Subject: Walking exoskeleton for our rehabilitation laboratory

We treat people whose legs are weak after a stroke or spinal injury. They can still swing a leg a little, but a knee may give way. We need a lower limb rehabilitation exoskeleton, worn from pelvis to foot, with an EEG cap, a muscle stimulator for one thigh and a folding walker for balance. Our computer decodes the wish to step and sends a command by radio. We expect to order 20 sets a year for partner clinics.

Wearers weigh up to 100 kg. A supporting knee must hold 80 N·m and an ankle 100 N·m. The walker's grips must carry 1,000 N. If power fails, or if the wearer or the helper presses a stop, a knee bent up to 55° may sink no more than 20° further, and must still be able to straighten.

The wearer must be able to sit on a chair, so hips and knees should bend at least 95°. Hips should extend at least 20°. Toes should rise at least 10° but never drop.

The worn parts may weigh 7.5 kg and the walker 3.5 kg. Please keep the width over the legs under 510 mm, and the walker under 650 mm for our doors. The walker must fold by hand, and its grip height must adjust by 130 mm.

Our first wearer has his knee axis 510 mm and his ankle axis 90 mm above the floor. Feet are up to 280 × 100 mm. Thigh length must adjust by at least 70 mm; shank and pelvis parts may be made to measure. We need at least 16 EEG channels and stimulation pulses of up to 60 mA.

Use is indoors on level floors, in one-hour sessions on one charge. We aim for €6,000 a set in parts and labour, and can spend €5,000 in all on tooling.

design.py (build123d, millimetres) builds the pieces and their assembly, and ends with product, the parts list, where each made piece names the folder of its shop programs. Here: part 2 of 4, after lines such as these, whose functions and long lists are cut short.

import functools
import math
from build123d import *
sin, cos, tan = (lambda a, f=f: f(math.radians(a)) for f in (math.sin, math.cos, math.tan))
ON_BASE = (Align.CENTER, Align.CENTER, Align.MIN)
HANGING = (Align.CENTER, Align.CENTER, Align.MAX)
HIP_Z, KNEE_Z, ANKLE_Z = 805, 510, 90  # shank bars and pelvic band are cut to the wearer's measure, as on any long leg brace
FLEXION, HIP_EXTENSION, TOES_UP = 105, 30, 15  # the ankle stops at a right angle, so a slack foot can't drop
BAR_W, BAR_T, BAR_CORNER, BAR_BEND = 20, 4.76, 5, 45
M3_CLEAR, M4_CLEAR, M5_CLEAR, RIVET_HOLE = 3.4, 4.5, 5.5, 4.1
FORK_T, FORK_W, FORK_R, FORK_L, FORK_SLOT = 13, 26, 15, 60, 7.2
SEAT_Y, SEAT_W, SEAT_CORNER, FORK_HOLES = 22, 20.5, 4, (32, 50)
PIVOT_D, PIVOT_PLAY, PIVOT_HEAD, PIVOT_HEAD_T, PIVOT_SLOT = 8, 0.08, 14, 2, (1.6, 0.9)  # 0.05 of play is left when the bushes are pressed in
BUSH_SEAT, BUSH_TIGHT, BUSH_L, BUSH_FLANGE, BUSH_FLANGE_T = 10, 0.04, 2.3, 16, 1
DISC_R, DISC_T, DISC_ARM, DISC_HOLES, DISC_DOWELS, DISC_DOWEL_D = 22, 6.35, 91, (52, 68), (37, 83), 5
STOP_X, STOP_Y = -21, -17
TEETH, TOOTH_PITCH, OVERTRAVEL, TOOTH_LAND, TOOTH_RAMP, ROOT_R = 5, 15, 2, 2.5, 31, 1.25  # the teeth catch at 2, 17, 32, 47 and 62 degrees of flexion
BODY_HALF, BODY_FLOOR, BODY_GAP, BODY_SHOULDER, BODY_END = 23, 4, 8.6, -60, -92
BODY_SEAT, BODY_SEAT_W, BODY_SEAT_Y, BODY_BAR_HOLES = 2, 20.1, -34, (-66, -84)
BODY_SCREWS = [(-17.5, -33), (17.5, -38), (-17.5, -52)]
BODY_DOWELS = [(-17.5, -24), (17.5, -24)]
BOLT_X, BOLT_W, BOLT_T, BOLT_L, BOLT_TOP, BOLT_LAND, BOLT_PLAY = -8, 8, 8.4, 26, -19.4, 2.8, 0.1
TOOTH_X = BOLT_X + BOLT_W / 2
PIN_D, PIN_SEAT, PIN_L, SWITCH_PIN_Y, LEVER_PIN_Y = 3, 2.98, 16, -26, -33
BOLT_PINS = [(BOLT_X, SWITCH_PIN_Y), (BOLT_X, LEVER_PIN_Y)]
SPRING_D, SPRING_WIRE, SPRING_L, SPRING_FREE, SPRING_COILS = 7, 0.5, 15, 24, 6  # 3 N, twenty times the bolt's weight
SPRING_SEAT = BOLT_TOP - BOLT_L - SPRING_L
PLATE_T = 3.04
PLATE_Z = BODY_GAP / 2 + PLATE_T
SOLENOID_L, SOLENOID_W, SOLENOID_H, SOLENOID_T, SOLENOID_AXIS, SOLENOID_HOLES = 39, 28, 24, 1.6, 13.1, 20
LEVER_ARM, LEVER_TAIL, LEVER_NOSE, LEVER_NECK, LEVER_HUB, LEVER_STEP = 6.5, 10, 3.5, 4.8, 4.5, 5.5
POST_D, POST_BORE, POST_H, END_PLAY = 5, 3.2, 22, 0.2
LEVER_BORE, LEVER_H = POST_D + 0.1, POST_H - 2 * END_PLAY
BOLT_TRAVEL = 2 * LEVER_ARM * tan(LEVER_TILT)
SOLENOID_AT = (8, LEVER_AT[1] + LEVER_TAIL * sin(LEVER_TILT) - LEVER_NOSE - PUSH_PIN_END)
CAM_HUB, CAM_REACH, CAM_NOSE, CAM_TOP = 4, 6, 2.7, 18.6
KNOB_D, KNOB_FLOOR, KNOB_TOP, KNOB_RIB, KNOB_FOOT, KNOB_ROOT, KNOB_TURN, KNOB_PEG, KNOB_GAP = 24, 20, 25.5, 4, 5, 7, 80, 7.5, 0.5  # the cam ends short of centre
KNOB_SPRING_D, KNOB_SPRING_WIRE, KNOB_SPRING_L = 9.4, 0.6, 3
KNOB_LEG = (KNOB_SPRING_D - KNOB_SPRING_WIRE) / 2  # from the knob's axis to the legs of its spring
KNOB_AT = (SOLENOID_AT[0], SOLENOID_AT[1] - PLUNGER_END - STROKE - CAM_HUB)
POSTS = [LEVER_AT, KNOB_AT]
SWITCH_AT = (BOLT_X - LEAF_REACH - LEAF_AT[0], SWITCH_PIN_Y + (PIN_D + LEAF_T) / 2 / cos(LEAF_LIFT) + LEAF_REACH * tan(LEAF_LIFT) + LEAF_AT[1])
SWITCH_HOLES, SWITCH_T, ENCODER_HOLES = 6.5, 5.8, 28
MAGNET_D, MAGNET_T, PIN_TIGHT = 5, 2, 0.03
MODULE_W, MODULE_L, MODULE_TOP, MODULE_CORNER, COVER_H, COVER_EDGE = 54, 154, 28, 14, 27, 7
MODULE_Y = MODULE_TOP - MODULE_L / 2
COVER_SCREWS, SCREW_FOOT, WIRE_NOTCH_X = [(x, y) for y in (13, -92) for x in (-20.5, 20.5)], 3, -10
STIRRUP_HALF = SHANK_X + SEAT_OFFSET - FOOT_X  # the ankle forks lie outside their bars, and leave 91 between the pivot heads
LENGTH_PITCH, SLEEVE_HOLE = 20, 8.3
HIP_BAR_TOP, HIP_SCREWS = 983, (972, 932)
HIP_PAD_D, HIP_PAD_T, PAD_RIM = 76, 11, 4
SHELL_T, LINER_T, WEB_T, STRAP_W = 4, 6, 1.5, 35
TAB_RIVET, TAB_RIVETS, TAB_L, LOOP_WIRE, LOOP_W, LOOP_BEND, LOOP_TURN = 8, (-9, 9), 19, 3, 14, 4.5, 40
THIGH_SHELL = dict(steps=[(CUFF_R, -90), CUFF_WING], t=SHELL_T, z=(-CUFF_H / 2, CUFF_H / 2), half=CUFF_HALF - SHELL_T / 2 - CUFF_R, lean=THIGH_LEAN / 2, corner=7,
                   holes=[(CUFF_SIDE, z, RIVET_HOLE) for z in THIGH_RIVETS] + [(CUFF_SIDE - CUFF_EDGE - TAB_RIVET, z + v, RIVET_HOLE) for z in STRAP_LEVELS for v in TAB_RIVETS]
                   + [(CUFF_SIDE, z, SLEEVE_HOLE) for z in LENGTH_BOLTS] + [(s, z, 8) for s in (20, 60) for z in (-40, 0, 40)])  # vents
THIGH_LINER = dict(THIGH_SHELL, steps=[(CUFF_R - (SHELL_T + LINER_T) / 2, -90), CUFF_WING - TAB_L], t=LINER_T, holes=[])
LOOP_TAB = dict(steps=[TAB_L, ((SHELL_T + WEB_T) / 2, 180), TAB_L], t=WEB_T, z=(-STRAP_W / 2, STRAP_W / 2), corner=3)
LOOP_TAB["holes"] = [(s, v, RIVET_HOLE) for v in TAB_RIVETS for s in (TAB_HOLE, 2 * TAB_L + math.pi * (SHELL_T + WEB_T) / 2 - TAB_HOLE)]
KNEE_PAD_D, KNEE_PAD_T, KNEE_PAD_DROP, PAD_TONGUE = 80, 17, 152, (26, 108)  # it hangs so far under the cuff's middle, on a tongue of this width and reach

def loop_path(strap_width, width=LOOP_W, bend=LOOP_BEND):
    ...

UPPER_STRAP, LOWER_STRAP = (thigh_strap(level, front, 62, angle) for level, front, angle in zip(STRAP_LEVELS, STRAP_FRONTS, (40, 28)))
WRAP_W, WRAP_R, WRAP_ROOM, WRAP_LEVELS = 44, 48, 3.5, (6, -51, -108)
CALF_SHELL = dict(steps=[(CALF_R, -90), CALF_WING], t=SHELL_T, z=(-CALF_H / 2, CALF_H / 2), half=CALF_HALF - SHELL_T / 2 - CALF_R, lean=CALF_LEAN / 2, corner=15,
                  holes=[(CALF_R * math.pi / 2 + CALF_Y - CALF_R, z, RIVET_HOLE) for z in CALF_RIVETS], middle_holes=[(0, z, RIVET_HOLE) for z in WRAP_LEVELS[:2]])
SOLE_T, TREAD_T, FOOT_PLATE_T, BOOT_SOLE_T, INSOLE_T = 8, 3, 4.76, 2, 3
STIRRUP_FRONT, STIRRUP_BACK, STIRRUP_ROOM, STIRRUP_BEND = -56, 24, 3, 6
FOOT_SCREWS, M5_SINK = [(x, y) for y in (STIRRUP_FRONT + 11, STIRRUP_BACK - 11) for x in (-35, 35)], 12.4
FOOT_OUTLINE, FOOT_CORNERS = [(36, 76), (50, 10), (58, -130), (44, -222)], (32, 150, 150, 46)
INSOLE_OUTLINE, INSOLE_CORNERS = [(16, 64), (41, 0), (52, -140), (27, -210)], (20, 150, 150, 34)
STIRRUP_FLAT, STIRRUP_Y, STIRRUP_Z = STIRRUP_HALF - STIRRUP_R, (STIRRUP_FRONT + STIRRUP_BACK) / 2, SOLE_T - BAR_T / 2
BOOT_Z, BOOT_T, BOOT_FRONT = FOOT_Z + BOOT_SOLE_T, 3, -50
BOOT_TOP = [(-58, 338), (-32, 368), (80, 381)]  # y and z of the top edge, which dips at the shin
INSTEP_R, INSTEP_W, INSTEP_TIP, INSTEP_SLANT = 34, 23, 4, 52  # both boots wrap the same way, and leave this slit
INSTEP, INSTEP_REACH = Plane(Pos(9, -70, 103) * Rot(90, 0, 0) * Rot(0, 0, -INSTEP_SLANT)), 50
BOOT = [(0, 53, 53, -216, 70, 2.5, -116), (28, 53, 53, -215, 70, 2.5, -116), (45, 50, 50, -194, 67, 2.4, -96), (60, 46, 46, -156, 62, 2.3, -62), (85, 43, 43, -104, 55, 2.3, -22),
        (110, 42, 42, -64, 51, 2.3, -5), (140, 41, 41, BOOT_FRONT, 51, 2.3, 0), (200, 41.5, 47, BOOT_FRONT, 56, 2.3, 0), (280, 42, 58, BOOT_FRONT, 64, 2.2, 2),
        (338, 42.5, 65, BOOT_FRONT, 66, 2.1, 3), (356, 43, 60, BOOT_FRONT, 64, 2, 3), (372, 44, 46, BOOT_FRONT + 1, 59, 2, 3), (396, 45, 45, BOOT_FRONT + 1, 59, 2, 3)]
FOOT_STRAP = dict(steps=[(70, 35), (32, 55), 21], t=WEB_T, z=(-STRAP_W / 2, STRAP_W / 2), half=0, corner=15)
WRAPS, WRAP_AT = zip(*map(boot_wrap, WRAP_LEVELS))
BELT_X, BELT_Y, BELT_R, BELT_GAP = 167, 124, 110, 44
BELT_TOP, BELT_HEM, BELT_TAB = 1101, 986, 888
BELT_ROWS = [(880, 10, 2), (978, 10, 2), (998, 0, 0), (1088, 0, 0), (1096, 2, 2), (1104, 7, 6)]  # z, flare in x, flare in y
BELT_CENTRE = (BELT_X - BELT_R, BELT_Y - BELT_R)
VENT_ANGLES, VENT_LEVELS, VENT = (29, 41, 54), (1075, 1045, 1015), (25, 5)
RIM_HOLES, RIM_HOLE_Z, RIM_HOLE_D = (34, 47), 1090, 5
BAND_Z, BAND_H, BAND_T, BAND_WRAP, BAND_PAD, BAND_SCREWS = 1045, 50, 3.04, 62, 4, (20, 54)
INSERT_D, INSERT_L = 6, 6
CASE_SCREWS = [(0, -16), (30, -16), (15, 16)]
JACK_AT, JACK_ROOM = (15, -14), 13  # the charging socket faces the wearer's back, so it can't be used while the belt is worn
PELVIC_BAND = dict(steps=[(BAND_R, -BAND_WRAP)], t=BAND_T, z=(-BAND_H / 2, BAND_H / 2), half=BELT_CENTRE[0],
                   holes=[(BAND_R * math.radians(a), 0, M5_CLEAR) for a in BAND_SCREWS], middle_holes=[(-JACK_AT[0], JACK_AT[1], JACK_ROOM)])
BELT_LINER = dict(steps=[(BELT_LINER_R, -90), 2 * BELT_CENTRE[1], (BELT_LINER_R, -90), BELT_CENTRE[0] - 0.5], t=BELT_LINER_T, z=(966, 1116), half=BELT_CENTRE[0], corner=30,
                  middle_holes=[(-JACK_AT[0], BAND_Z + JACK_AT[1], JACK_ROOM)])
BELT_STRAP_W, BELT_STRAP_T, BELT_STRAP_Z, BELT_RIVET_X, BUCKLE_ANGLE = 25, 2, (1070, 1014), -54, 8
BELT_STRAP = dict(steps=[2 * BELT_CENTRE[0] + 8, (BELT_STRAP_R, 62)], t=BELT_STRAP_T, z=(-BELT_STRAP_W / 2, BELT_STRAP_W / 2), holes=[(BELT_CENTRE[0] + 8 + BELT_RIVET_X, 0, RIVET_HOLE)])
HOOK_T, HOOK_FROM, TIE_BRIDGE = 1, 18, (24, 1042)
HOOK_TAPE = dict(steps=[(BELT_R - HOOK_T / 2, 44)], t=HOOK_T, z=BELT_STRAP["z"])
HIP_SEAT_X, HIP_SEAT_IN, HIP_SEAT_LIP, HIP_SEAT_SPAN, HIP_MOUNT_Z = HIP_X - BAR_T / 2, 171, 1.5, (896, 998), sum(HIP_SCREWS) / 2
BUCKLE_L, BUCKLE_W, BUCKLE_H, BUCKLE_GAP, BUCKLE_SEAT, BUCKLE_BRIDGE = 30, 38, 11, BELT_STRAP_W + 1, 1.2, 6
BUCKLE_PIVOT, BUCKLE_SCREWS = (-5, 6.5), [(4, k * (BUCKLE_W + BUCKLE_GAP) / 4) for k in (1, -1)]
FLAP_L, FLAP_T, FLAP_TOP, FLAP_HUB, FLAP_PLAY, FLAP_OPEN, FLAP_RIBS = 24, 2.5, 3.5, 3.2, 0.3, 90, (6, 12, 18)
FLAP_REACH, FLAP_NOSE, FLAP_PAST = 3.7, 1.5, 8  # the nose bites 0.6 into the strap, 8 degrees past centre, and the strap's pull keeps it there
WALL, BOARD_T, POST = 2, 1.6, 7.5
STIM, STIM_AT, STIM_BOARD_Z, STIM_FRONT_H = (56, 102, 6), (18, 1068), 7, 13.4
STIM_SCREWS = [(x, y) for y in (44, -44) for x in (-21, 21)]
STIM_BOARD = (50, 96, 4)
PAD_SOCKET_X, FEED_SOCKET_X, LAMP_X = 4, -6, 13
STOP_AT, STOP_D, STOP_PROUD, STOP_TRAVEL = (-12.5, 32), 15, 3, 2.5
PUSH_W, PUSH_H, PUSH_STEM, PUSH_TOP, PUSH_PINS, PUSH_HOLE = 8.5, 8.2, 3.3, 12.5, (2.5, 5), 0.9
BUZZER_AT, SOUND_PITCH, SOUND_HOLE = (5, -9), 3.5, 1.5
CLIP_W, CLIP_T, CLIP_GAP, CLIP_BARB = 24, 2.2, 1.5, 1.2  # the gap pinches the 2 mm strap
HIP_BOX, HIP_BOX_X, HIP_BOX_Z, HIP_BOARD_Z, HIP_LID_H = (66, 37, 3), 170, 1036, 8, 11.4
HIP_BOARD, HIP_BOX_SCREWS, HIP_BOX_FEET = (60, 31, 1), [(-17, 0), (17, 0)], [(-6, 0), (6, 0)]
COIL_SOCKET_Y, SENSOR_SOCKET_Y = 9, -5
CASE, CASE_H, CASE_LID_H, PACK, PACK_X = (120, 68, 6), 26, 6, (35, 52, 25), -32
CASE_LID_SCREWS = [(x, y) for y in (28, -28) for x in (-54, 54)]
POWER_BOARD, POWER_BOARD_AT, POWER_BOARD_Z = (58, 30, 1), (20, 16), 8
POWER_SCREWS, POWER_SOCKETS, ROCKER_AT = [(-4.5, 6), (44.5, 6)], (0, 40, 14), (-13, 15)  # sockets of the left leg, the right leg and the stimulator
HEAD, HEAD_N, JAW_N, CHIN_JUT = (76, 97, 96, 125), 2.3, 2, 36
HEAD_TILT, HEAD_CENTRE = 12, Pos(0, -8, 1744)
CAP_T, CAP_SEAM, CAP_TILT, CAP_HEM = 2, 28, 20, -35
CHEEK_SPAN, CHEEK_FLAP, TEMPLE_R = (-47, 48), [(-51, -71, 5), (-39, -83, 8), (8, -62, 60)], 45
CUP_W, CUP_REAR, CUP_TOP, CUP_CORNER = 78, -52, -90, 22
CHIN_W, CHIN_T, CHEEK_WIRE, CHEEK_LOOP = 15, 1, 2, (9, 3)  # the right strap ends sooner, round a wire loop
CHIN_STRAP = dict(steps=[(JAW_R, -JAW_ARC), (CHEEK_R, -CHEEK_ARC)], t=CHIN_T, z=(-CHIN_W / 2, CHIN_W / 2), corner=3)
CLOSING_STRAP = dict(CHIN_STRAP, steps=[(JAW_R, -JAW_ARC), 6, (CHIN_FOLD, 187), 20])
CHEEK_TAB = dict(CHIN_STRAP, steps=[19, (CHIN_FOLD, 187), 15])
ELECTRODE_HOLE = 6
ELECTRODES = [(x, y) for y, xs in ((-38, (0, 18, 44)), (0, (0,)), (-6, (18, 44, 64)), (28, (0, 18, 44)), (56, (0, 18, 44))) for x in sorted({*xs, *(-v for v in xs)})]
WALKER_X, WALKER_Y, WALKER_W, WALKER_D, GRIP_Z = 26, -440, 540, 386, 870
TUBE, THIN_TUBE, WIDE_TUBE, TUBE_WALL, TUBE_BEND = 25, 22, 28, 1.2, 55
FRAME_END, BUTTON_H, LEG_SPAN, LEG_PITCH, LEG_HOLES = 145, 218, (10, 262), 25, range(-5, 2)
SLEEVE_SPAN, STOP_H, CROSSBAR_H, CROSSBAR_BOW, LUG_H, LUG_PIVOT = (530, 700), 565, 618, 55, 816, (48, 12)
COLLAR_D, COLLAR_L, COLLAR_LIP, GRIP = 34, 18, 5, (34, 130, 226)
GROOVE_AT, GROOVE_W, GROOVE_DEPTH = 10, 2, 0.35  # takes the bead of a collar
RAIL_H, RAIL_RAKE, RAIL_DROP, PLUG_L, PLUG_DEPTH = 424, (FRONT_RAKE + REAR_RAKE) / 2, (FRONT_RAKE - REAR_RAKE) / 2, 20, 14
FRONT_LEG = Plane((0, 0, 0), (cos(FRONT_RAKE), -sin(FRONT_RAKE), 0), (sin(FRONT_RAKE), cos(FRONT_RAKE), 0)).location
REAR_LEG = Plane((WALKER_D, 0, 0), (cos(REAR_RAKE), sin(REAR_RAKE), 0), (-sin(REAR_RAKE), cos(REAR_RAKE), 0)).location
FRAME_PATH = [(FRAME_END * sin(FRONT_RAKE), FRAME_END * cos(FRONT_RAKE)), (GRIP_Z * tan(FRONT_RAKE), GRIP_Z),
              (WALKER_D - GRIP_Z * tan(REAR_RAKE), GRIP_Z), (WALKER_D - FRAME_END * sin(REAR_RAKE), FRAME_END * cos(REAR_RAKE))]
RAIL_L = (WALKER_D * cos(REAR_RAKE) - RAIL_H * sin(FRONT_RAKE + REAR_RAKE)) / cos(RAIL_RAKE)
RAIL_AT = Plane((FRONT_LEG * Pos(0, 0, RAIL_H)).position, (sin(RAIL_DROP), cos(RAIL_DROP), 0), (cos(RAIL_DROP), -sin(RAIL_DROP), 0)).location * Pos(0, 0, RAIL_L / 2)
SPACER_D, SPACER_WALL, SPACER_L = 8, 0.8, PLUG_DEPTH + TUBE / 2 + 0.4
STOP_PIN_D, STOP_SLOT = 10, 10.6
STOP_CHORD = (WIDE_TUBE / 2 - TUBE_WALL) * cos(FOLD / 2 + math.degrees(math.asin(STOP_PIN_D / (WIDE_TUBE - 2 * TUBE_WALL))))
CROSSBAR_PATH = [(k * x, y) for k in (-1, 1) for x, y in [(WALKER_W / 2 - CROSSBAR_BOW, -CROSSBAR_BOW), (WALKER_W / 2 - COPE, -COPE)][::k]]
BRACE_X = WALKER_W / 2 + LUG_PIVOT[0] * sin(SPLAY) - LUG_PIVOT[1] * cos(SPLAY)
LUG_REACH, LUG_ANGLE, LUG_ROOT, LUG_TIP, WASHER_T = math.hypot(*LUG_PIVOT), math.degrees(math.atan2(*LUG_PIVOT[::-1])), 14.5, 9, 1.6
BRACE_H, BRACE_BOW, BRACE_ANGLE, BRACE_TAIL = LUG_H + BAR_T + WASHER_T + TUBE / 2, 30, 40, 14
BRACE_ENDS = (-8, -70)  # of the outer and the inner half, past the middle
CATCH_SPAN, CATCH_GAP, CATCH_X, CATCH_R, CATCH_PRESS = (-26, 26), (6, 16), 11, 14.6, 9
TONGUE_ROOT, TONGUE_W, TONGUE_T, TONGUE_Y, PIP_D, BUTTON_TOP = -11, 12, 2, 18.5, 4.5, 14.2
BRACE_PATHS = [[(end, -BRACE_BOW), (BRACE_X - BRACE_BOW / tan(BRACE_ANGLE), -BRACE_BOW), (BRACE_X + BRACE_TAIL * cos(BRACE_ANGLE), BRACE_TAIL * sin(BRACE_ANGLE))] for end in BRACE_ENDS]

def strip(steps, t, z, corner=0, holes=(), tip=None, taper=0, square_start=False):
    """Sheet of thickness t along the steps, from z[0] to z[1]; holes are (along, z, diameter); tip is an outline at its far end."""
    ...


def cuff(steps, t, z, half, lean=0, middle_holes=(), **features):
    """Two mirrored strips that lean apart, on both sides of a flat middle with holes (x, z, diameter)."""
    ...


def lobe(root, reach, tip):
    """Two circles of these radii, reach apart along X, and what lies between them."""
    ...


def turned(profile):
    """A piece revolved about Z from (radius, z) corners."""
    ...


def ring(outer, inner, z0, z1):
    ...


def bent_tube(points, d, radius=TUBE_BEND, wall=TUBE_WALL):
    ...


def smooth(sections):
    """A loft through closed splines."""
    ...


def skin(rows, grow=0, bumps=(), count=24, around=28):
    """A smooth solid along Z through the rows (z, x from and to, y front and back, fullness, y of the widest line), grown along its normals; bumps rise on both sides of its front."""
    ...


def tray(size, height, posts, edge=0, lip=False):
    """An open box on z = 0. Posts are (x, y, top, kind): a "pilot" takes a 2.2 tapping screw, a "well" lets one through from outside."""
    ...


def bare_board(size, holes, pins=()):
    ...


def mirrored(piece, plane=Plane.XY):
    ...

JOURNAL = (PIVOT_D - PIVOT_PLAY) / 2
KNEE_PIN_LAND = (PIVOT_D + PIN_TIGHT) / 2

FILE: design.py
KNEE_PIN_PROFILE = [(JOURNAL - 0.4, PLATE_Z), (JOURNAL, PLATE_Z - 0.4), (JOURNAL, DISC_T / 2), (KNEE_PIN_LAND, DISC_T / 2 - 0.4),
                    (KNEE_PIN_LAND, 0.4 - DISC_T / 2), (JOURNAL, -DISC_T / 2), (JOURNAL, -PLATE_Z)]
MAGNET_SEAT = MAGNET_D + 0.1


def make_knee_pin():
    return turned([(0, PLATE_Z - MAGNET_T), (MAGNET_SEAT / 2, PLATE_Z - MAGNET_T), (MAGNET_SEAT / 2, PLATE_Z), *KNEE_PIN_PROFILE, (0, -PLATE_Z)])


def body_outline():
    side = [(FORK_W / 2, BODY_END), (FORK_W / 2, BODY_SHOULDER - 12), (BODY_HALF, BODY_SHOULDER), (BODY_HALF, 0)]
    with BuildSketch() as outline:
        Polygon(*side, *((-x, y) for x, y in side[::-1]), align=None)
        fillet(outline.vertices().filter_by_position(Axis.Y, BODY_END + 1, -1), 8)
        fillet(outline.vertices().group_by(Axis.Y)[0], 1.5)
        Circle(BODY_HALF)
    return outline.sketch


def body_room():
    """The room of the disc; its two lower edges are the extension and the flexion stop."""
    far = BODY_HALF + 10
    stop = lambda x: (x, -x * tan(FLEXION - 90) - BAR_W / 2 / cos(FLEXION - 90))
    with BuildSketch() as room:
        Polygon((-far, STOP_Y), (0, STOP_Y), stop(0), stop(far), (far, far), (-far, far), align=None)
        Circle(DISC_R + 1)
    return room.sketch


def bolt_channel():
    with BuildSketch() as channel, Locations((BOLT_X, SPRING_SEAT)):
        RectangleRounded(BOLT_W + BOLT_PLAY, BOLT_L + SPRING_L + 4, 1.7, align=(Align.CENTER, Align.MIN))
        with Locations((0, 1.7)):  # corner reliefs leave the spring a flat seat
            SlotCenterToCenter(BOLT_W + BOLT_PLAY, 3.4)
    return channel.sketch


def make_left_lock_body():
    with BuildPart() as body:
        with BuildSketch(Plane.XY.offset(BODY_GAP / 2)):
            add(body_outline())
        extrude(amount=-BODY_GAP - BODY_FLOOR)
        with BuildSketch(Plane.XY.offset(BODY_GAP / 2)):
            add([body_room(), bolt_channel()])
        extrude(amount=-BODY_GAP, mode=Mode.SUBTRACT)
        with BuildSketch(Plane.XY.offset(-BODY_GAP / 2 - BODY_FLOOR)), Locations((0, BODY_SEAT_Y)):
            RectangleRounded(BODY_SEAT_W, -BODY_END, SEAT_CORNER, align=(Align.CENTER, Align.MAX))
        extrude(amount=BODY_SEAT, mode=Mode.SUBTRACT)
        Hole(BUSH_SEAT / 2)
        with Locations(*BODY_SCREWS, *BODY_DOWELS):
            Hole(2)
        with Locations(*((0, y) for y in BODY_BAR_HOLES)):
            Hole(2.5)
    return body.part


def make_right_lock_body():
    return mirrored(make_left_lock_body())


SOLENOID_SCREWS = [(SOLENOID_AT[0], SOLENOID_AT[1] + k * SOLENOID_HOLES / 2) for k in (1, -1)]
SWITCH_SCREWS = [(SWITCH_AT[0] + k * SWITCH_HOLES / 2, SWITCH_AT[1]) for k in (1, -1)]
ENCODER_SCREWS = [(k * ENCODER_HOLES / 2, 0) for k in (1, -1)]
M3_SINK = 6.8


def peg_slot():
    play = math.degrees(0.3 / KNOB_PEG)
    with BuildLine() as path:
        CenterArc((0, 0), KNOB_PEG, play, KNOB_TURN - 2 * play)
    with BuildSketch() as slot:
        SlotArc(path.edge(), PIN_D + 0.6)
    return slot.sketch


def make_lock_plate():
    """Closes the lock body and carries the release; its solenoid holes are countersunk from the lower face."""
    slot = SWITCH_PIN_Y - LEVER_PIN_Y + BOLT_TRAVEL + PIN_D + 0.6
    with BuildPart() as plate:
        with BuildSketch():
            with Locations((0, MODULE_Y)):
                RectangleRounded(MODULE_W, MODULE_L, MODULE_CORNER)
            with Locations((BOLT_X, SWITCH_PIN_Y + (PIN_D - slot) / 2)):  # its upper end stops the bolt at home
                SlotOverall(slot, PIN_D + 0.6, rotation=90, mode=Mode.SUBTRACT)
            with Locations(KNOB_AT):  # its ends stop the knob's peg
                add(peg_slot(), mode=Mode.SUBTRACT)
        extrude(amount=PLATE_T)
        for spots, d in (([(0, 0)], BUSH_SEAT), (BODY_SCREWS, M4_CLEAR), (BODY_DOWELS, 4), (SWITCH_SCREWS, 1.6), (ENCODER_SCREWS, 2), (COVER_SCREWS + POSTS, 3), ([(KNOB_AT[0] - KNOB_LEG, KNOB_AT[1])], 1)):
            with Locations(*spots):
                Hole(d / 2)
        with Locations(*(Pos(*p) * Rot(180, 0, 0) for p in SOLENOID_SCREWS)):
            CounterSinkHole(M3_CLEAR / 2, M3_SINK / 2, counter_sink_angle=90)
    return plate.part


def make_left_lock_plate():
    return make_lock_plate()


def make_right_lock_plate():
    return mirrored(make_lock_plate())


def bolt_outline():
    """Its nose is square toward the tooth, and ramped where the teeth pass as the knee straightens."""
    back, end = TOOTH_X - BOLT_W, BOLT_TOP - BOLT_L
    with BuildSketch() as outline:
        Polygon((TOOTH_X, end), (TOOTH_X, BOLT_TOP), (TOOTH_X - BOLT_LAND, BOLT_TOP), (back, BOLT_TOP - (BOLT_W - BOLT_LAND) * tan(TOOTH_RAMP)), (back, end), align=None)
        fillet(outline.vertices(), 0.3)
    return outline.sketch


def make_lock_bolt():
    with BuildPart() as bolt:
        extrude(bolt_outline(), BOLT_T / 2, both=True)
        with Locations(*BOLT_PINS):
            Hole(PIN_SEAT / 2)
    return bolt.part


def make_lock_spring():
    return ring(SPRING_D, SPRING_D - 2 * SPRING_WIRE, 0, SPRING_L)


def lever_outline():
    with BuildSketch() as outline:
        add(lobe(LEVER_HUB, LEVER_ARM + 0.5, 3.8), rotation=180)
        with Locations((LEVER_TAIL, 0)):
            Circle(LEVER_NOSE)
            Rectangle(LEVER_TAIL, LEVER_NECK, align=(Align.MAX, Align.CENTER))
        fillet([v for v in outline.vertices() if abs(abs(v.Y) - LEVER_NECK / 2) < 1e-6], 4)
    return outline.sketch


def lever_step():
    """The room of the bolt's pin, under the lever's finger."""
    with BuildSketch() as room, Locations((0.3 - LEVER_HUB, PIN_D / 2)):
        RectangleRounded(9, 8, 1.7, align=Align.MAX)
    return room.sketch


def make_lever():
    """A rocker with a long hub: the push pin meets its tail high up, and its finger bears on the bolt's pin right at the plate. It is turned over for the other leg."""
    with BuildPart() as lever:
        extrude(lever_outline(), LEVER_H / 2, both=True)
        Hole(LEVER_BORE / 2)
        with BuildSketch(Plane.XY.offset(-LEVER_H / 2), Plane.XY.offset(LEVER_H / 2 - LEVER_STEP)):
            add(lever_step())
        extrude(amount=LEVER_STEP, mode=Mode.SUBTRACT)
    return lever.part


POST_PROFILE = [(POST_D / 2 - 0.3, POST_H), (POST_D / 2, POST_H - 0.3), (POST_D / 2, 0)]


def make_lever_post():
    return turned([(POST_BORE / 2, POST_H), *POST_PROFILE, (POST_BORE / 2, 0)])


def make_knob_spring():
    """Turns the knob back when it is let go: its lower leg stands in the plate, its upper one in the knob. The upper leg turns with the knob and is not drawn."""
    with BuildPart() as spring:
        add(ring(KNOB_SPRING_D, KNOB_SPRING_D - 2 * KNOB_SPRING_WIRE, 0, KNOB_SPRING_L))
        with Locations((-KNOB_LEG, 0, -2)):
            Cylinder(0.25, KNOB_SPRING_L, align=ON_BASE)
    return spring.part


def make_release_knob():
    """The hand release, sunk in the cover. The plunger rests on its hub; while the knob is held turned, its cam keeps the plunger up and the knee free."""
    with BuildPart() as knob:
        with BuildSketch(Plane.XY.offset(KNOB_GAP)):
            add(lobe(KNOB_ROOT, KNOB_PEG, CAM_NOSE))
        extrude(amount=KNOB_FOOT)
        with BuildSketch(Plane.XY.offset(KNOB_GAP)):
            add(lobe(CAM_HUB, CAM_REACH, CAM_NOSE))
        extrude(amount=CAM_TOP - KNOB_GAP)
        with Locations((0, 0, KNOB_SPRING_L)):  # room of the spring
            Cylinder(KNOB_SPRING_D / 2 + 0.3, KNOB_SPRING_L, align=HANGING, mode=Mode.SUBTRACT)
        with Locations((KNOB_LEG, 0, KNOB_SPRING_L)):  # and of its upper leg
            Cylinder(0.5, 1.8, align=ON_BASE, mode=Mode.SUBTRACT)
        with Locations((0, 0, CAM_TOP)):
            Cylinder(KNOB_D / 2, KNOB_TOP - CAM_TOP, align=ON_BASE)
        with BuildSketch(Plane.XY.offset(KNOB_FLOOR)):  # finger room on both sides of the rib
            Circle(KNOB_D)
            Rectangle(KNOB_RIB, 2 * KNOB_D, mode=Mode.SUBTRACT)
            Circle(5.2, mode=Mode.SUBTRACT)
        extrude(amount=KNOB_TOP, mode=Mode.SUBTRACT)
        with Locations((KNOB_PEG, 0, KNOB_GAP)):
            Cylinder(PIN_D / 2, PLATE_T, align=HANGING)
        with Locations((0, 0, KNOB_TOP)):
            CounterBoreHole(POST_D / 2 + 0.15, 3.8, KNOB_TOP - POST_H + END_PLAY)
    return knob.part


def make_left_knee_cover():
    with BuildPart() as room:
        with BuildSketch(), Locations((0, MODULE_Y)):
            RectangleRounded(MODULE_W - 2 * WALL, MODULE_L - 2 * WALL, MODULE_CORNER - WALL)
        extrude(amount=COVER_H - WALL)
        fillet(room.edges().group_by(Axis.Z)[-1], COVER_EDGE - WALL)
        with Locations(*COVER_SCREWS):
            Cylinder(5, COVER_H, align=ON_BASE, mode=Mode.SUBTRACT)
    with BuildPart() as cover:
        with BuildSketch(), Locations((0, MODULE_Y)):
            RectangleRounded(MODULE_W, MODULE_L, MODULE_CORNER)
        extrude(amount=COVER_H)
        fillet(cover.edges().group_by(Axis.Z)[-1], COVER_EDGE)
        add(room.part, mode=Mode.SUBTRACT)
        with Locations(*((*p, COVER_H) for p in COVER_SCREWS)):
            CounterBoreHole(M3_CLEAR / 2, 3.4, COVER_H - SCREW_FOOT)
        with Locations((*KNOB_AT, COVER_H)):
            Hole(KNOB_D / 2 + 0.5, depth=COVER_EDGE)
        for y, height in ((MODULE_TOP, 4.5), (MODULE_TOP - MODULE_L, 12)):  # wire notches
            with Locations((WIRE_NOTCH_X, y)):
                Box(7, 3 * WALL, height, align=ON_BASE, mode=Mode.SUBTRACT)
    return cover.part


def make_right_knee_cover():
    return mirrored(make_left_knee_cover())


# ======== Cuffs, straps and boots
def make_thigh_shell():
    return cuff(**THIGH_SHELL)


def make_thigh_liner():
    return cuff(**THIGH_LINER)


def make_upper_thigh_strap():
    return cuff(**UPPER_STRAP)


def make_lower_thigh_strap():
    return cuff(**LOWER_STRAP)


def make_loop_tab():
    return strip(**LOOP_TAB)


def make_strap_loop():
    return bent_tube(loop_path(STRAP_W), LOOP_WIRE, LOOP_BEND, wall=0)


def dome(d, high, rim):
    """A cushion on z = 0, whose edge stands rim high and leans in."""
    edge = d / 2 - rim * tan(12)
    with BuildPart() as part:
        with BuildSketch(Plane.XZ):
            with BuildLine():
                Polyline((0, high), (0, 0), (d / 2, 0), (edge, rim))
                TangentArc((0, high), (edge, rim), tangent=(1, 0))
            make_face()
        revolve(axis=Axis.Z)
    return part.part


def make_knee_pad():
    """A lens of soft foam; its tongue is cemented to the liner of the thigh cuff."""
    with BuildPart() as pad:
        with BuildSketch():
            RectangleRounded(*PAD_TONGUE, 6, align=(Align.CENTER, Align.MIN))
        extrude(amount=PAD_RIM / 2, taper=5)
        add(dome(KNEE_PAD_D, KNEE_PAD_T / 2, PAD_RIM / 2 - 0.4))
        mirror(about=Plane.XY)
    return pad.part


def make_hip_pad():
    with BuildPart() as pad:
        add(dome(HIP_PAD_D, HIP_PAD_T, PAD_RIM))
        Cone(PIVOT_HEAD / 2 + 0.5, PIVOT_HEAD / 2 + 0.2, PIVOT_HEAD_T + 0.2, align=ON_BASE, mode=Mode.SUBTRACT)  # sits over the pivot's head
    return pad.part


def make_calf_shell():
    return cuff(**CALF_SHELL)


def make_upper_boot_strap():
    return cuff(**WRAPS[0])


def make_middle_boot_strap():
    return cuff(**WRAPS[1])


def make_lower_boot_strap():
    return cuff(**WRAPS[2])


def make_boot_loop():
    return bent_tube(loop_path(WRAP_W), LOOP_WIRE, LOOP_BEND, wall=0)


def make_foot_strap():
    """Holds the forefoot down: its outer end is sewn to the sole, its inner end closes by hook and loop."""
    return cuff(**FOOT_STRAP)


@functools.cache
def boot_skin(inner, grow=0):
    """The outside of the boots' outer or inner halves, left and right together."""
    return skin([(z, -halves[inner], halves[inner], front, back, n, mid) for z, *halves, front, back, n, mid in BOOT], grow, count=48, around=40)


def boot_side_view():
    with BuildSketch() as view:
        Polygon((-230, BOOT_Z), (BOOT_TOP[-1][0], BOOT_Z), *BOOT_TOP[::-1], (-230, BOOT_TOP[0][1]), align=None)
        fillet([v for v in view.vertices() if abs(v.X - BOOT_TOP[1][0]) < 1e-6], 30)
    return view.sketch


def instep_slit():
    with BuildSketch() as slit:
        for k, mode in ((1, Mode.ADD), (-1, Mode.INTERSECT)):
            with Locations(Pos(k * (INSTEP_R - INSTEP_W / 2), 0) * Rot(0, 0, 90)):
                Circle(INSTEP_R, mode=mode)
        fillet(slit.vertices(), INSTEP_TIP)
    return slit.sketch


def boot_half(side, inner):
    """The half on the +x or -x side of the seam."""
    with BuildPart() as boot:
        with BuildSketch(Plane.YZ):
            add(boot_side_view())
        extrude(amount=side * 80)
        add(boot_skin(inner), mode=Mode.INTERSECT)
        with BuildSketch(INSTEP):
            add(instep_slit())
        extrude(amount=INSTEP_REACH, both=True, mode=Mode.SUBTRACT)
        add(boot_skin(inner, -BOOT_T), mode=Mode.SUBTRACT)
    return boot.part


def make_left_boot_outer_half():
    return boot_half(1, False)


def make_left_boot_inner_half():
    return boot_half(-1, True)


def make_right_boot_outer_half():
    return boot_half(-1, False)


def make_right_boot_inner_half():
    return boot_half(1, True)


def footprint(side, corners):
    with BuildSketch() as outline:
        Polygon(*side[::-1], *((-x, y) for x, y in side), align=None)
        for (_, y), radius in zip(side, corners):
            fillet([v for v in outline.vertices() if abs(v.Y - y) < 1e-6], radius)
    return outline.sketch


def foot_outline(waist=STIRRUP_FLAT):
    with BuildSketch() as outline:
        add(footprint(FOOT_OUTLINE, FOOT_CORNERS))
        with Locations((0, STIRRUP_Y)), GridLocations(2 * waist + 20, 0, 2, 1):  # room for the stirrup
            RectangleRounded(20, STIRRUP_BACK - STIRRUP_FRONT + 2 * STIRRUP_ROOM, 3, mode=Mode.SUBTRACT)
    return outline.sketch


def make_foot_plate():
    with BuildPart() as plate:
        extrude(foot_outline(), FOOT_PLATE_T)
        with Locations(*FOOT_SCREWS):
            Hole(2.5)
    return plate.part


def make_boot_sole():
    """The halves are stitched down on its margin; its underside is loop cloth."""
    with BuildPart() as part:
        extrude(foot_outline(STIRRUP_HALF - BAR_T / 2 - 0.3), BOOT_SOLE_T)
    return part.part


def make_insole():
    with BuildPart() as insole:
        extrude(footprint(INSOLE_OUTLINE, INSOLE_CORNERS), INSOLE_T)
    return insole.part


def make_tread():
    with BuildPart() as tread:
        with BuildSketch():
            RectangleRounded(2 * STIRRUP_FLAT, STIRRUP_BACK - STIRRUP_FRONT, 5)
        extrude(amount=TREAD_T)
    return tread.part


def sole(edge, side):
    with BuildPart() as part:
        extrude(foot_outline(), SOLE_T)
        split(bisect_by=Plane((0, edge + side * STIRRUP_ROOM, 0), z_dir=(0, side, 0)))
    return part.part


def make_heel():
    return sole(STIRRUP_BACK, 1)


def make_sole():
    return sole(STIRRUP_FRONT, -1)


# ======== Belt
def round_belt(angle, z, out=0, back=False):
    """A place on the left shell's outside, Z outward and Y up; the angle runs from the front or the back toward the side."""
    way = Vector(sin(angle), cos(angle) * (1 if back else -1))
    centre = Vector(BELT_CENTRE[0], BELT_CENTRE[1] * (1 if back else -1), z)
    return Plane(centre + way * (BELT_R + out), Vector(0, 0, 1).cross(way), way).location


def waist(grow):
    with BuildPart() as part:
        for z, wider, deeper in BELT_ROWS:
            with BuildSketch(Plane.XY.offset(z)):
                RectangleRounded(2 * (BELT_X + wider + grow), 2 * (BELT_Y + deeper + grow), BELT_R + deeper + grow)
        loft(ruled=True)
    return part.part


def shell_side_view():
    half = [(36, BELT_TAB), (80, BELT_HEM), (160, BELT_HEM), (160, BELT_TOP + 20)]
    with BuildSketch() as view:
        Polygon(*half, *((-y, z) for y, z in half[::-1]), align=None)
        fillet([v for v in view.vertices() if abs(v.X) < 100], 28)
    return view.sketch


@functools.cache
def pelvic_shell():
    with BuildPart() as shell:
        add(waist(2))
        with BuildSketch(Plane.YZ):  # what this leaves is the rolled lower edge
            add(shell_side_view())
            offset(amount=-6)
        extrude(amount=200, both=True, mode=Mode.SUBTRACT)
        add(waist(0))
        with Locations((HIP_BOX_X, 0, HIP_BOX_Z)):
            Box(20, HIP_BOX[0] - 6, HIP_BOX[1] - 4, align=(Align.MAX, Align.CENTER, Align.CENTER))
        add(Pos(BELT_CENTRE[0], BELT_Y + BAND_PAD / 2 - 1, BAND_Z) * strip([(BELT_R + BAND_PAD / 2 - 1, -BAND_WRAP)], BAND_PAD + 2, PELVIC_BAND["z"]))  # seat of the band
        add(waist(-SHELL_T), mode=Mode.SUBTRACT)
        with BuildSketch(Plane.YZ):
            add(shell_side_view())
        extrude(amount=200, mode=Mode.INTERSECT)
        with BuildSketch(Plane.XZ) as front_view:
            Polygon((BELT_GAP, BELT_HEM - 1), (100, BELT_HEM - 1), (100, 870), (200, 870), (200, BELT_TOP), (BELT_GAP, BELT_TOP), align=None)
            fillet(front_view.vertices().group_by(Axis.X)[0], 16)
        extrude(amount=200, both=True, mode=Mode.INTERSECT)
        with BuildSketch(Plane.YZ.offset(HIP_SEAT_IN)), Locations((0, HIP_SEAT_SPAN[0])):  # boss and channel for the hip bar
            RectangleRounded(BAR_W + 12, HIP_SEAT_SPAN[1] - HIP_SEAT_SPAN[0], 10, align=(Align.CENTER, Align.MIN))
        extrude(amount=HIP_SEAT_X + HIP_SEAT_LIP - HIP_SEAT_IN)
        with BuildSketch(Plane.YZ.offset(HIP_SEAT_IN)), Locations((0, HIP_SEAT_SPAN[1])):  # its head runs back into the flare
            RectangleRounded(BAR_W + 12, 40, 10, align=(Align.CENTER, Align.MAX))
            with Locations((0, HIP_BAR_TOP - HIP_SEAT_SPAN[1])):
                Rectangle(2 * BAR_W, 40, align=(Align.CENTER, Align.MAX), mode=Mode.SUBTRACT)
        extrude(amount=BELT_X - 2 - HIP_SEAT_IN)
        fillet(shell.edges().group_by(Axis.X)[-1], 3)
        with BuildSketch(Plane.YZ.offset(HIP_SEAT_X)), Locations((0, HIP_BAR_TOP + 0.3)):
            RectangleRounded(BAR_W + 0.6, HIP_BAR_TOP - HIP_Z, BAR_CORNER, align=(Align.CENTER, Align.MAX))
        extrude(amount=BAR_T, mode=Mode.SUBTRACT)
        with BuildSketch(Plane.YZ.offset(HIP_SEAT_IN)), Locations(*((0, z) for z in HIP_SCREWS)):
            Circle(SLEEVE_HOLE / 2)
        extrude(amount=20, mode=Mode.SUBTRACT)
        with Locations(*(Pos(HIP_BOX_X, y, HIP_BOX_Z) * Rot(0, 90, 0) for y, _ in HIP_BOX_FEET)):
            Hole(1.15, depth=8)
        with BuildSketch(*(round_belt(a, z) for a in VENT_ANGLES for z in VENT_LEVELS), round_belt(74, 940, out=6), round_belt(74, 940, out=6, back=True)):
            SlotOverall(*VENT, rotation=90)
        extrude(amount=10, both=True, mode=Mode.SUBTRACT)
        with Locations(*(round_belt(a, RIM_HOLE_Z) for a in RIM_HOLES)):
            Cylinder(RIM_HOLE_D / 2, 4 * SHELL_T, mode=Mode.SUBTRACT)
        with Locations(*(round_belt(a, BAND_Z, back=True) for a in BAND_SCREWS)):
            Cylinder(INSERT_D / 2, 4 * SHELL_T, mode=Mode.SUBTRACT)
    return shell.part


HOOK_PLACES = [round_belt(HOOK_FROM, z, -HOOK_T / 2) * Rot(-90, 0, 0) for z in BELT_STRAP_Z]
BUCKLES = [round_belt(BUCKLE_ANGLE, z) for z in BELT_STRAP_Z]
BUCKLE_SCREW_PLACES = [at * Pos(*p, -SHELL_T) * Rot(180, 0, 0) for at in BUCKLES for p in BUCKLE_SCREWS]


def make_hook_tape():
    return strip(**HOOK_TAPE)


def make_left_pelvic_shell():
    recess = Pos(0, -HOOK_T / 2) * strip([(BELT_R, HOOK_TAPE["steps"][0][1])], 2 * HOOK_T, HOOK_TAPE["z"])
    with BuildPart() as shell, Locations((0, 0, -BELT_HEM)):
        add(pelvic_shell())
        add([at * recess for at in HOOK_PLACES], mode=Mode.SUBTRACT)
        with Locations(*(at * Pos(0, y, -BUCKLE_SEAT) for at in BUCKLES for _, y in BUCKLE_SCREWS)):  # the buckles' feet stand in pockets
            Box(BUCKLE_L + 0.6, (BUCKLE_W - BUCKLE_GAP) / 2 + 0.6, SHELL_T, align=ON_BASE, mode=Mode.SUBTRACT)
        with Locations(*BUCKLE_SCREW_PLACES):
            Cylinder(3.3, SHELL_T, align=ON_BASE, mode=Mode.SUBTRACT)
            Cylinder(M3_CLEAR / 2, 2 * SHELL_T, mode=Mode.SUBTRACT)
        with Locations(round_belt(*TIE_BRIDGE)):  # for the tie of a pad lead
            Box(4, 9, 7)
            Box(4, 4.5, 2, align=ON_BASE, mode=Mode.SUBTRACT)
    return shell.part

def make_right_pelvic_shell():
    with BuildPart() as shell:
        add(Pos(0, 0, -BELT_HEM) * mirrored(pelvic_shell(), Plane.YZ))
        with Locations(*(Pos(BELT_RIVET_X, -BELT_Y, z - BELT_HEM) * Rot(90, 0, 0) for z in BELT_STRAP_Z)):
            Cylinder(RIVET_HOLE / 2, 4 * SHELL_T, mode=Mode.SUBTRACT)
    return shell.part


def make_pelvic_band():
    with BuildPart() as band:
        add(cuff(**PELVIC_BAND))
        with Locations(*(Pos(-x, 0, z) * Rot(90, 0, 0) for x, z in CASE_SCREWS)):
            Cylinder(1.5, BAND_T, mode=Mode.SUBTRACT)
    return band.part


def make_belt_liner():
    return cuff(**BELT_LINER)


def make_belt_strap():
    return strip(**BELT_STRAP)


def make_buckle():
    """Two cheeks astride a belt strap, screwed on from inside the shell; their bridges stop the lever open and shut."""
    x, z = BUCKLE_PIVOT
    with BuildPart() as buckle:
        with BuildSketch(Plane.XY.offset(-BUCKLE_SEAT)):
            RectangleRounded(BUCKLE_L, BUCKLE_W, 3)
        extrude(amount=BUCKLE_SEAT + BUCKLE_H)
        fillet(buckle.edges().group_by(Axis.Z)[-1], 1.2)
        with BuildSketch(Plane.XZ):
            Rectangle(2 * BUCKLE_L, 2 * BELT_STRAP_T + 0.8)
            for length, floor in ((BUCKLE_L / 2 - BUCKLE_BRIDGE - x + FLAP_TOP, 0), (BUCKLE_L, z + FLAP_TOP - FLAP_T)):
                with Locations((x - FLAP_TOP, floor)):
                    Rectangle(length, 2 * BUCKLE_H, align=Align.MIN)
        extrude(amount=BUCKLE_GAP / 2, both=True, mode=Mode.SUBTRACT)
        with Locations(Pos(x, 0, z) * Rot(90, 0, 0)):
            Hole(PIN_D / 2 + 0.1)
        with Locations(*(Pos(*p, -BUCKLE_SEAT) * Rot(180, 0, 0) for p in BUCKLE_SCREWS)):
            Hole(1.15, depth=9)
    return buckle.part


def make_buckle_lever():
    """Its pivot is the Y axis. The cam's nose clamps the strap against the shell."""
    with BuildPart() as lever:
        with BuildSketch(Plane.XZ):
            add(lobe(FLAP_HUB, FLAP_REACH, FLAP_NOSE), rotation=-90 - FLAP_PAST)
            with Locations((0, FLAP_TOP)):
                RectangleRounded(FLAP_L, FLAP_T, 0.8, align=(Align.MIN, Align.MAX))
            with Locations(*((x, FLAP_TOP) for x in FLAP_RIBS)):
                Circle(1)
            Circle(PIN_D / 2 + 0.15, mode=Mode.SUBTRACT)
        extrude(amount=BUCKLE_GAP / 2 - FLAP_PLAY, both=True)
    return lever.part


# ======== Boxes and boards
STIM_REAR_H, HIP_BASE_H = STIM_BOARD_Z + BOARD_T, HIP_BOARD_Z + BOARD_T
POWER_BOARD_HOLES = [(x - POWER_BOARD_AT[0], y - POWER_BOARD_AT[1]) for x, y in POWER_SCREWS]


def make_stimulator_back():
    top = BELT_STRAP_Z[0] - STIM_AT[1] + BELT_STRAP_W / 2
    low, barb, outside = top - BELT_STRAP_W - 0.5, CLIP_BARB - CLIP_GAP, -CLIP_GAP - CLIP_T
    with BuildPart() as back:
        add(tray(STIM, STIM_REAR_H, [(*p, STIM_BOARD_Z, "well") for p in STIM_SCREWS], edge=2))
        with BuildSketch(Plane.YZ):  # belt clip: its square barb snaps under the upper strap
            Polygon((top, 0), (top, -CLIP_GAP), (low, -CLIP_GAP), (low, barb), (low - 2, barb), (low - 7, outside + 1), (low - 7, outside), (top + 4, outside), (top + 4, 0), align=None)
        extrude(amount=CLIP_W / 2, both=True)
    return back.part


def make_stimulator_front():
    """Lies face down: its X runs against the back's."""
    with BuildPart() as front:
        add(tray(STIM, STIM_FRONT_H, [(*p, STIM_FRONT_H, "pilot") for p in STIM_SCREWS], edge=3.5))
        for x, width, height in (((PAD_SOCKET_X + FEED_SOCKET_X) / 2, PAD_SOCKET_X - FEED_SOCKET_X + 10, 7.5), (LAMP_X, 3, 2.5)):
            with Locations((-x, STIM[1] / 2, STIM_FRONT_H)):
                Box(width, 3 * WALL, height, align=HANGING, mode=Mode.SUBTRACT)
        with BuildSketch():
            with Locations((-STOP_AT[0], STOP_AT[1])):
                Circle(STOP_D / 2 + 0.4)
            with Locations((-BUZZER_AT[0], BUZZER_AT[1])), GridLocations(SOUND_PITCH, SOUND_PITCH, 3, 3):
                Circle(SOUND_HOLE / 2)
        extrude(amount=WALL, mode=Mode.SUBTRACT)
    return front.part


def make_stop_button():
    """The cap of the latching switch; z = 0 is the top of the board."""
    with BuildPart() as button:
        with Locations((0, 0, STIM_FRONT_H + STOP_PROUD)):
            Cylinder(STOP_D / 2, STIM_FRONT_H + STOP_PROUD - PUSH_H - STOP_TRAVEL, align=HANGING)
        fillet(button.edges().group_by(Axis.Z)[-1], 1)
        Box(PUSH_STEM, PUSH_STEM, PUSH_TOP, align=ON_BASE, mode=Mode.SUBTRACT)
    return button.part


def make_stimulator_board():
    return bare_board(STIM_BOARD, STIM_SCREWS, [Pos(*STOP_AT) * pin for pin in GridLocations(*PUSH_PINS, 3, 2)])


def make_hip_box():
    with BuildPart() as box:
        add(tray(HIP_BOX, HIP_BASE_H, [(*p, HIP_BOARD_Z, "pilot") for p in HIP_BOX_SCREWS]))
        with Locations(*HIP_BOX_FEET):
            Cylinder(POST / 2, SCREW_FOOT, align=ON_BASE)
            Hole(M3_CLEAR / 2)
    return box.part


def make_hip_box_lid():
    """Lies face down: its +X end is the front."""
    with BuildPart() as lid:
        add(tray(HIP_BOX, HIP_LID_H, [(*p, HIP_LID_H, "well") for p in HIP_BOX_SCREWS], edge=1.5))
        for end, y, width in ((1, COIL_SOCKET_Y, 9), (1, SENSOR_SOCKET_Y, 14), (-1, 0, 10)):
            with Locations((end * HIP_BOX[0] / 2, y, HIP_LID_H)):
                Box(3 * WALL, width, 7.5, align=HANGING, mode=Mode.SUBTRACT)
    return lid.part


def make_lock_board():
    return bare_board(HIP_BOARD, HIP_BOX_SCREWS)


def make_battery_case():
    with BuildPart() as case:
        add(tray(CASE, CASE_H, [(*p, CASE_H, "pilot") for p in CASE_LID_SCREWS] + [(*p, POWER_BOARD_Z, "pilot") for p in POWER_SCREWS]))
        with Locations(*CASE_SCREWS):
            Cylinder(POST / 2, SCREW_FOOT, align=ON_BASE)
            Hole(M3_CLEAR / 2)
        with Locations(*((x, CASE[1] / 2, POWER_BOARD_Z + BOARD_T - 0.5) for x in POWER_SOCKETS)):
            Box(10, 3 * WALL, 8, align=ON_BASE, mode=Mode.SUBTRACT)
        with Locations(JACK_AT):  # for a 5.5 x 2.1 panel socket, M8
            Hole(4.1)
        with Locations((CASE[0] / 2, *ROCKER_AT)):  # cut-out of a 21 x 15 rocker switch
            Box(3 * WALL, 19.2, 13, mode=Mode.SUBTRACT)
    return case.part


def make_battery_lid():
    return tray(CASE, CASE_LID_H, [(*p, CASE_LID_H, "well") for p in CASE_LID_SCREWS], edge=2.5)


def make_power_board():
    return bare_board(POWER_BOARD, POWER_BOARD_HOLES)


# ======== Cap
def head_point(latitude, longitude):
    half, deep, crown, chin = HEAD
    n, high = (HEAD_N, crown) if latitude > 0 else (JAW_N, chin)
    reach = (abs(cos(latitude)) ** n + abs(sin(latitude)) ** n) ** (-1 / n)
    r, h = reach * cos(latitude), reach * sin(latitude)
    return Vector(-half * r * cos(longitude), -deep * r * sin(longitude) - CHIN_JUT * min(h, 0) ** 4, high * h)


def on_head(latitude, longitude):
    """The plane that touches the head there, X round it and Z outward; the face lies at longitude 90."""
    around, up = (head_point(latitude + a, longitude + t) - head_point(latitude - a, longitude - t) for a, t in ((0, 0.1), (0.1, 0)))
    return Plane(head_point(latitude, longitude), around, around.cross(up))


@functools.cache
def egg(grow=0):
    tips = [[head_point(k * 88.8, t) + Vector(0, 0, k * grow) for t in range(0, 360, 15)] for k in (-1, 1)]
    return smooth([tips[0], *([on_head(a, t).offset(grow).origin for t in range(0, 360, 15)] for a in range(-84, 85, 6)), tips[1]])


def on_cap(x, y, lift=0):
    """The place on the outside of the crown above (x, y), Z outward."""
    half, deep, crown, _ = (v + CAP_T for v in HEAD)
    r = math.hypot(x / half, y / deep)
    h = (1 - r ** HEAD_N) ** (1 / HEAD_N)
    normal = Vector(r ** (HEAD_N - 2) * x / half ** 2, r ** (HEAD_N - 2) * y / deep ** 2, h ** (HEAD_N - 1) / crown).normalized()
    return Plane(Vector(x, y, crown * h) + normal * lift, Vector(0, 1, 0).cross(normal), normal).location


CAP_TURN = Rot(CAP_TILT, 0, 0)  # brings the hem level
CAP_LEAN = HEAD_TILT + CAP_TILT
CROWN_HOLES = [CAP_TURN * on_cap(x, y) for x, y in ELECTRODES if abs(x) < CAP_SEAM]
SIDE_HOLES = {side: [CAP_TURN * on_cap(x, y) for x, y in ELECTRODES if side * x > CAP_SEAM] for side in (1, -1)}


def head_block(grow=0):
    return egg(grow).rotate(Axis.X, CAP_TILT)


def cap_side_view():
    """What the cap covers: all above its hem, and a flap down over ear and cheek to the jaw."""
    hem = lambda y: (y, (CAP_HEM - y * sin(CAP_LEAN)) / cos(CAP_LEAN))
    corners = [(*hem(CHEEK_SPAN[0]), TEMPLE_R), *CHEEK_FLAP, (*hem(CHEEK_SPAN[1]), 20)]
    with BuildSketch() as view:
        Polygon(hem(-120), *(corner[:2] for corner in corners), hem(120), (120, 120), (-120, 120), align=None)
        for y, z, radius in corners:
            fillet(view.vertices().sort_by_distance((y, z, 0))[0], radius)
    return view.sketch.rotate(Axis.Z, CAP_LEAN)


def cap_panel(x0, x1, view, holes):
    """The cloth that lies on the head between two seams, within this side view."""
    with BuildPart() as panel:
        with BuildSketch(Plane.YZ.offset(x0)):
            add(view)
        extrude(amount=x1 - x0)
        add(head_block(CAP_T), mode=Mode.INTERSECT)
        add(head_block(), mode=Mode.SUBTRACT)
        with Locations(*holes):
            Cylinder(ELECTRODE_HOLE / 2, 10, mode=Mode.SUBTRACT)
    return panel.part


def make_cap_crown():
    return cap_panel(-CAP_SEAM, CAP_SEAM, cap_side_view(), CROWN_HOLES)


@functools.cache
def make_cap_left_side():
    return cap_panel(CAP_SEAM, 100, cap_side_view(), SIDE_HOLES[1])


def make_cap_right_side():
    return mirrored(make_cap_left_side(), Plane.YZ)


def chin_block(grow=0):
    return egg(grow).rotate(Axis.X, -HEAD_TILT)


def cup_plan():
    with BuildSketch() as view, Locations((0, CUP_REAR)):
        RectangleRounded(CUP_W, CUP_W, CUP_CORNER, align=(Align.CENTER, Align.MAX))
    return view.sketch


def make_chin_cup():
    with BuildPart() as cup:
        with BuildSketch(Plane.XY.offset(CUP_TOP)):
            add(cup_plan())
        extrude(amount=-50)
        add(chin_block(CAP_T), mode=Mode.INTERSECT)
        add(chin_block(), mode=Mode.SUBTRACT)
    return cup.part


def make_chin_strap():
    """Sewn to the cup and to the left cheek flap."""
    return strip(**CHIN_STRAP)


def make_closing_strap():
    """Sewn to the cup; it is drawn through the loop at the right cheek and closes on itself by hook and loop."""
    return strip(**CLOSING_STRAP)


def make_cheek_tab():
    return strip(**CHEEK_TAB)


def make_cheek_loop():
    return bent_tube(loop_path(CHIN_W, *CHEEK_LOOP), CHEEK_WIRE, CHEEK_LOOP[1], wall=0)


# ======== Walker
ACROSS_LEG = Rot(0, 90, 0)  # Z to the rear
BUTTON_D, BUTTON_HOLE, STRETCH = 7.8, 8, 0.4  # soft tips, grips and plugs give by STRETCH a side


def make_side_frame():
    with BuildPart() as frame:
        add(bent_tube(FRAME_PATH, TUBE))
        with Locations(*(leg * Pos(0, 0, BUTTON_H) * ACROSS_LEG for leg in (FRONT_LEG, REAR_LEG))):
            Cylinder(BUTTON_HOLE / 2, TUBE, align=HANGING, mode=Mode.SUBTRACT)
        with Locations(FRONT_LEG * Pos(0, 0, STOP_H) * ACROSS_LEG):
            Cylinder(STOP_PIN_D / 2, 2 * TUBE, mode=Mode.SUBTRACT)
        with Locations(RAIL_AT):
            Cylinder(SPACER_D / 2 + 0.05, RAIL_L + 2 * TUBE, mode=Mode.SUBTRACT)
    return frame.part


def make_walker_leg():
    with BuildPart() as leg:
        add(grooved_tube(*LEG_SPAN, [LEG_SPAN[1] - GROOVE_AT - GROOVE_W]))
        with Locations(*(Pos(0, 0, BUTTON_H + k * LEG_PITCH) * ACROSS_LEG for k in LEG_HOLES)):
            Cylinder(BUTTON_HOLE / 2, TUBE, align=HANGING, mode=Mode.SUBTRACT)
    return leg.part


RAIL_NOTCHES = [Pos(0, 0, k * RAIL_L / 2) * Rot(0, 90 + k * RAIL_RAKE, 0) for k in (1, -1)]
RAIL_CUT = RAIL_L / 2 - 7


def make_side_rail():
    with BuildPart() as rail:
        add(ring(THIN_TUBE, THIN_TUBE - 2 * TUBE_WALL, -RAIL_CUT, RAIL_CUT))
        with Locations(*RAIL_NOTCHES):
            Cylinder(TUBE / 2, 2 * TUBE, mode=Mode.SUBTRACT)
    return rail.part


PLUG_R = THIN_TUBE / 2 - TUBE_WALL - 0.05
PLUG_PROFILE = [(PLUG_R - 0.8, PLUG_L), (PLUG_R, PLUG_L - 0.8), (PLUG_R, 0)]
COLLAR_PROFILE = [(COLLAR_D / 2 - 1, COLLAR_L - COLLAR_LIP), (COLLAR_D / 2, COLLAR_L - COLLAR_LIP - 1), (COLLAR_D / 2, -COLLAR_LIP)]
BEAD_R = WIDE_TUBE / 2 - GROOVE_DEPTH
COLLAR_BORE = [(WIDE_TUBE / 2 + 0.5, COLLAR_L - COLLAR_LIP), (BEAD_R, GROOVE_AT + 0.8), (BEAD_R, GROOVE_AT + 0.2), (WIDE_TUBE / 2 - 0.04, GROOVE_AT + 0.2),
               (WIDE_TUBE / 2 - 0.04, 0), (TUBE / 2 + 0.12, 0), (TUBE / 2 + 0.12, -COLLAR_LIP)]


def make_rail_plug():
    return turned([(3, PLUG_L), *PLUG_PROFILE, (3, 0)])


def make_rail_spacer():
    """Takes the rail screw's pull through the leg to the plug."""
    return ring(SPACER_D, SPACER_D - 2 * SPACER_WALL, 0, SPACER_L)


def grooved_tube(low, high, grooves):
    with BuildPart() as tube:
        add(ring(WIDE_TUBE, WIDE_TUBE - 2 * TUBE_WALL, low, high))
        add([ring(WIDE_TUBE + 2, 2 * BEAD_R, z, z + GROOVE_W) for z in grooves], mode=Mode.SUBTRACT)
    return tube.part


def make_collar():
    return turned(COLLAR_PROFILE + COLLAR_BORE[::-1])


def make_sleeve():
    """The fold hinge; its slot ends the turn of the frame's stop pin."""
    low, high = (z - STOP_H for z in SLEEVE_SPAN)
    with BuildPart() as sleeve:
        add(grooved_tube(low, high, [low + GROOVE_AT, high - GROOVE_AT - GROOVE_W]))
        with Locations((0, STOP_CHORD)):
            Box(WIDE_TUBE, WIDE_TUBE, STOP_SLOT, align=(Align.CENTER, Align.MIN, Align.CENTER), mode=Mode.SUBTRACT)
    return sleeve.part


def make_lower_crossbar():
    with BuildPart() as bar:
        add(bent_tube(CROSSBAR_PATH, THIN_TUBE))
        with GridLocations(WALKER_W, 0, 2, 1):
            Cylinder(WIDE_TUBE / 2, 2 * TUBE, rotation=(0, 0, 90), mode=Mode.SUBTRACT)
    return bar.part


def brace_half(path, d, button_x, button_side):
    with BuildPart() as half:
        add(bent_tube(path, d))
        with Locations((BRACE_X, 0)):
            Hole(3.1)
        with Locations((button_x, -BRACE_BOW, button_side * d / 2)):
            Cylinder(BUTTON_HOLE / 2, d / 2, mode=Mode.SUBTRACT)
    return half.part


def make_outer_crossbar():
    return brace_half(BRACE_PATHS[0], TUBE, CATCH_X, 1)


def make_inner_crossbar():
    return brace_half(BRACE_PATHS[1], THIN_TUBE, -CATCH_X, -1)


def make_crossbar_lug():
    with BuildPart() as lug:
        with BuildSketch():
            add(lobe(LUG_ROOT, LUG_REACH, LUG_TIP))
            with Locations((2, 0)):
                Rectangle(TUBE, 2 * TUBE, align=(Align.MAX, Align.CENTER), mode=Mode.SUBTRACT)
            Circle(TUBE / 2, mode=Mode.SUBTRACT)
        extrude(amount=BAR_T)
        with Locations((LUG_REACH, 0)):
            Hole(3)
    return lug.part


def make_catch():
    """Guides the inner crossbar into the outer one. A steel spring button pins the two together; a thumb on the tongue's ring presses it in."""
    (start, end), top = CATCH_SPAN, TONGUE_Y + TONGUE_T
    with BuildPart() as catch:
        for z, r, high in ((start, 13.5, 14.5), (start + 5, 13.7, 15.5), (TONGUE_ROOT, CATCH_R, top), (end, CATCH_R, top)):
            with BuildSketch(Plane.XY.offset(z)), Locations((0, (high - r) / 2)):
                SlotOverall(high + r, 2 * r, rotation=90)
        loft(ruled=True)
        Hole(THIN_TUBE / 2 + 0.2)
        with Locations((0, 0, end)):
            Hole(TUBE / 2 + 0.05, depth=end - BRACE_ENDS[0])
        with BuildSketch(Plane.XY.offset(CATCH_GAP[0])), Locations((0, (TONGUE_Y - TUBE / 2 - 0.4) / 2)):  # the ring's room to sink
            SlotOverall(TONGUE_Y + TUBE / 2 + 0.4, TUBE + 0.8, rotation=90)
        extrude(amount=end, mode=Mode.SUBTRACT)
        for z, length, width, floor in ((TONGUE_ROOT, CATCH_GAP[0] - TONGUE_ROOT, TONGUE_W + 2, TUBE / 2 + 1.5), (CATCH_GAP[0], CATCH_GAP[1] - CATCH_GAP[0], 2 * TUBE, -TUBE)):
            with BuildSketch(Plane.XY.offset(z)):  # frees the tongue, then parts sleeve and ring
                with Locations((0, floor)):
                    Rectangle(width, 2 * TUBE, align=(Align.CENTER, Align.MIN))
                with Locations((0, TONGUE_Y - 0.5)):
                    Rectangle(TONGUE_W, 2 * TUBE, align=(Align.CENTER, Align.MIN), mode=Mode.SUBTRACT)
            extrude(amount=length, mode=Mode.SUBTRACT)
        with BuildSketch(Plane.ZX.offset(TONGUE_Y)), Locations((CATCH_X, 0)):
            Circle(PIP_D / 2)
        extrude(amount=BUTTON_TOP + 0.2 - TONGUE_Y)
    return catch.part


# ======== Bought parts
def screw(head, d, length, key=0):
    """A screw from the corners of its head, with a hexagon socket or a cross recess."""
    top = head[-1][1]
    with BuildPart() as part:
        add(turned([(0, -length), (0.38 * d, -length), (d / 2, 0.12 * d - length), *head, (0, top)]))
        with BuildSketch(Plane.XY.offset(top)):
            if key:
                RegularPolygon(key / 2, 6, major_radius=False)
            else:
                Rectangle(d, d / 4)
                Rectangle(d / 4, d)
        extrude(amount=-0.35 * d, mode=Mode.SUBTRACT)
    return part.part
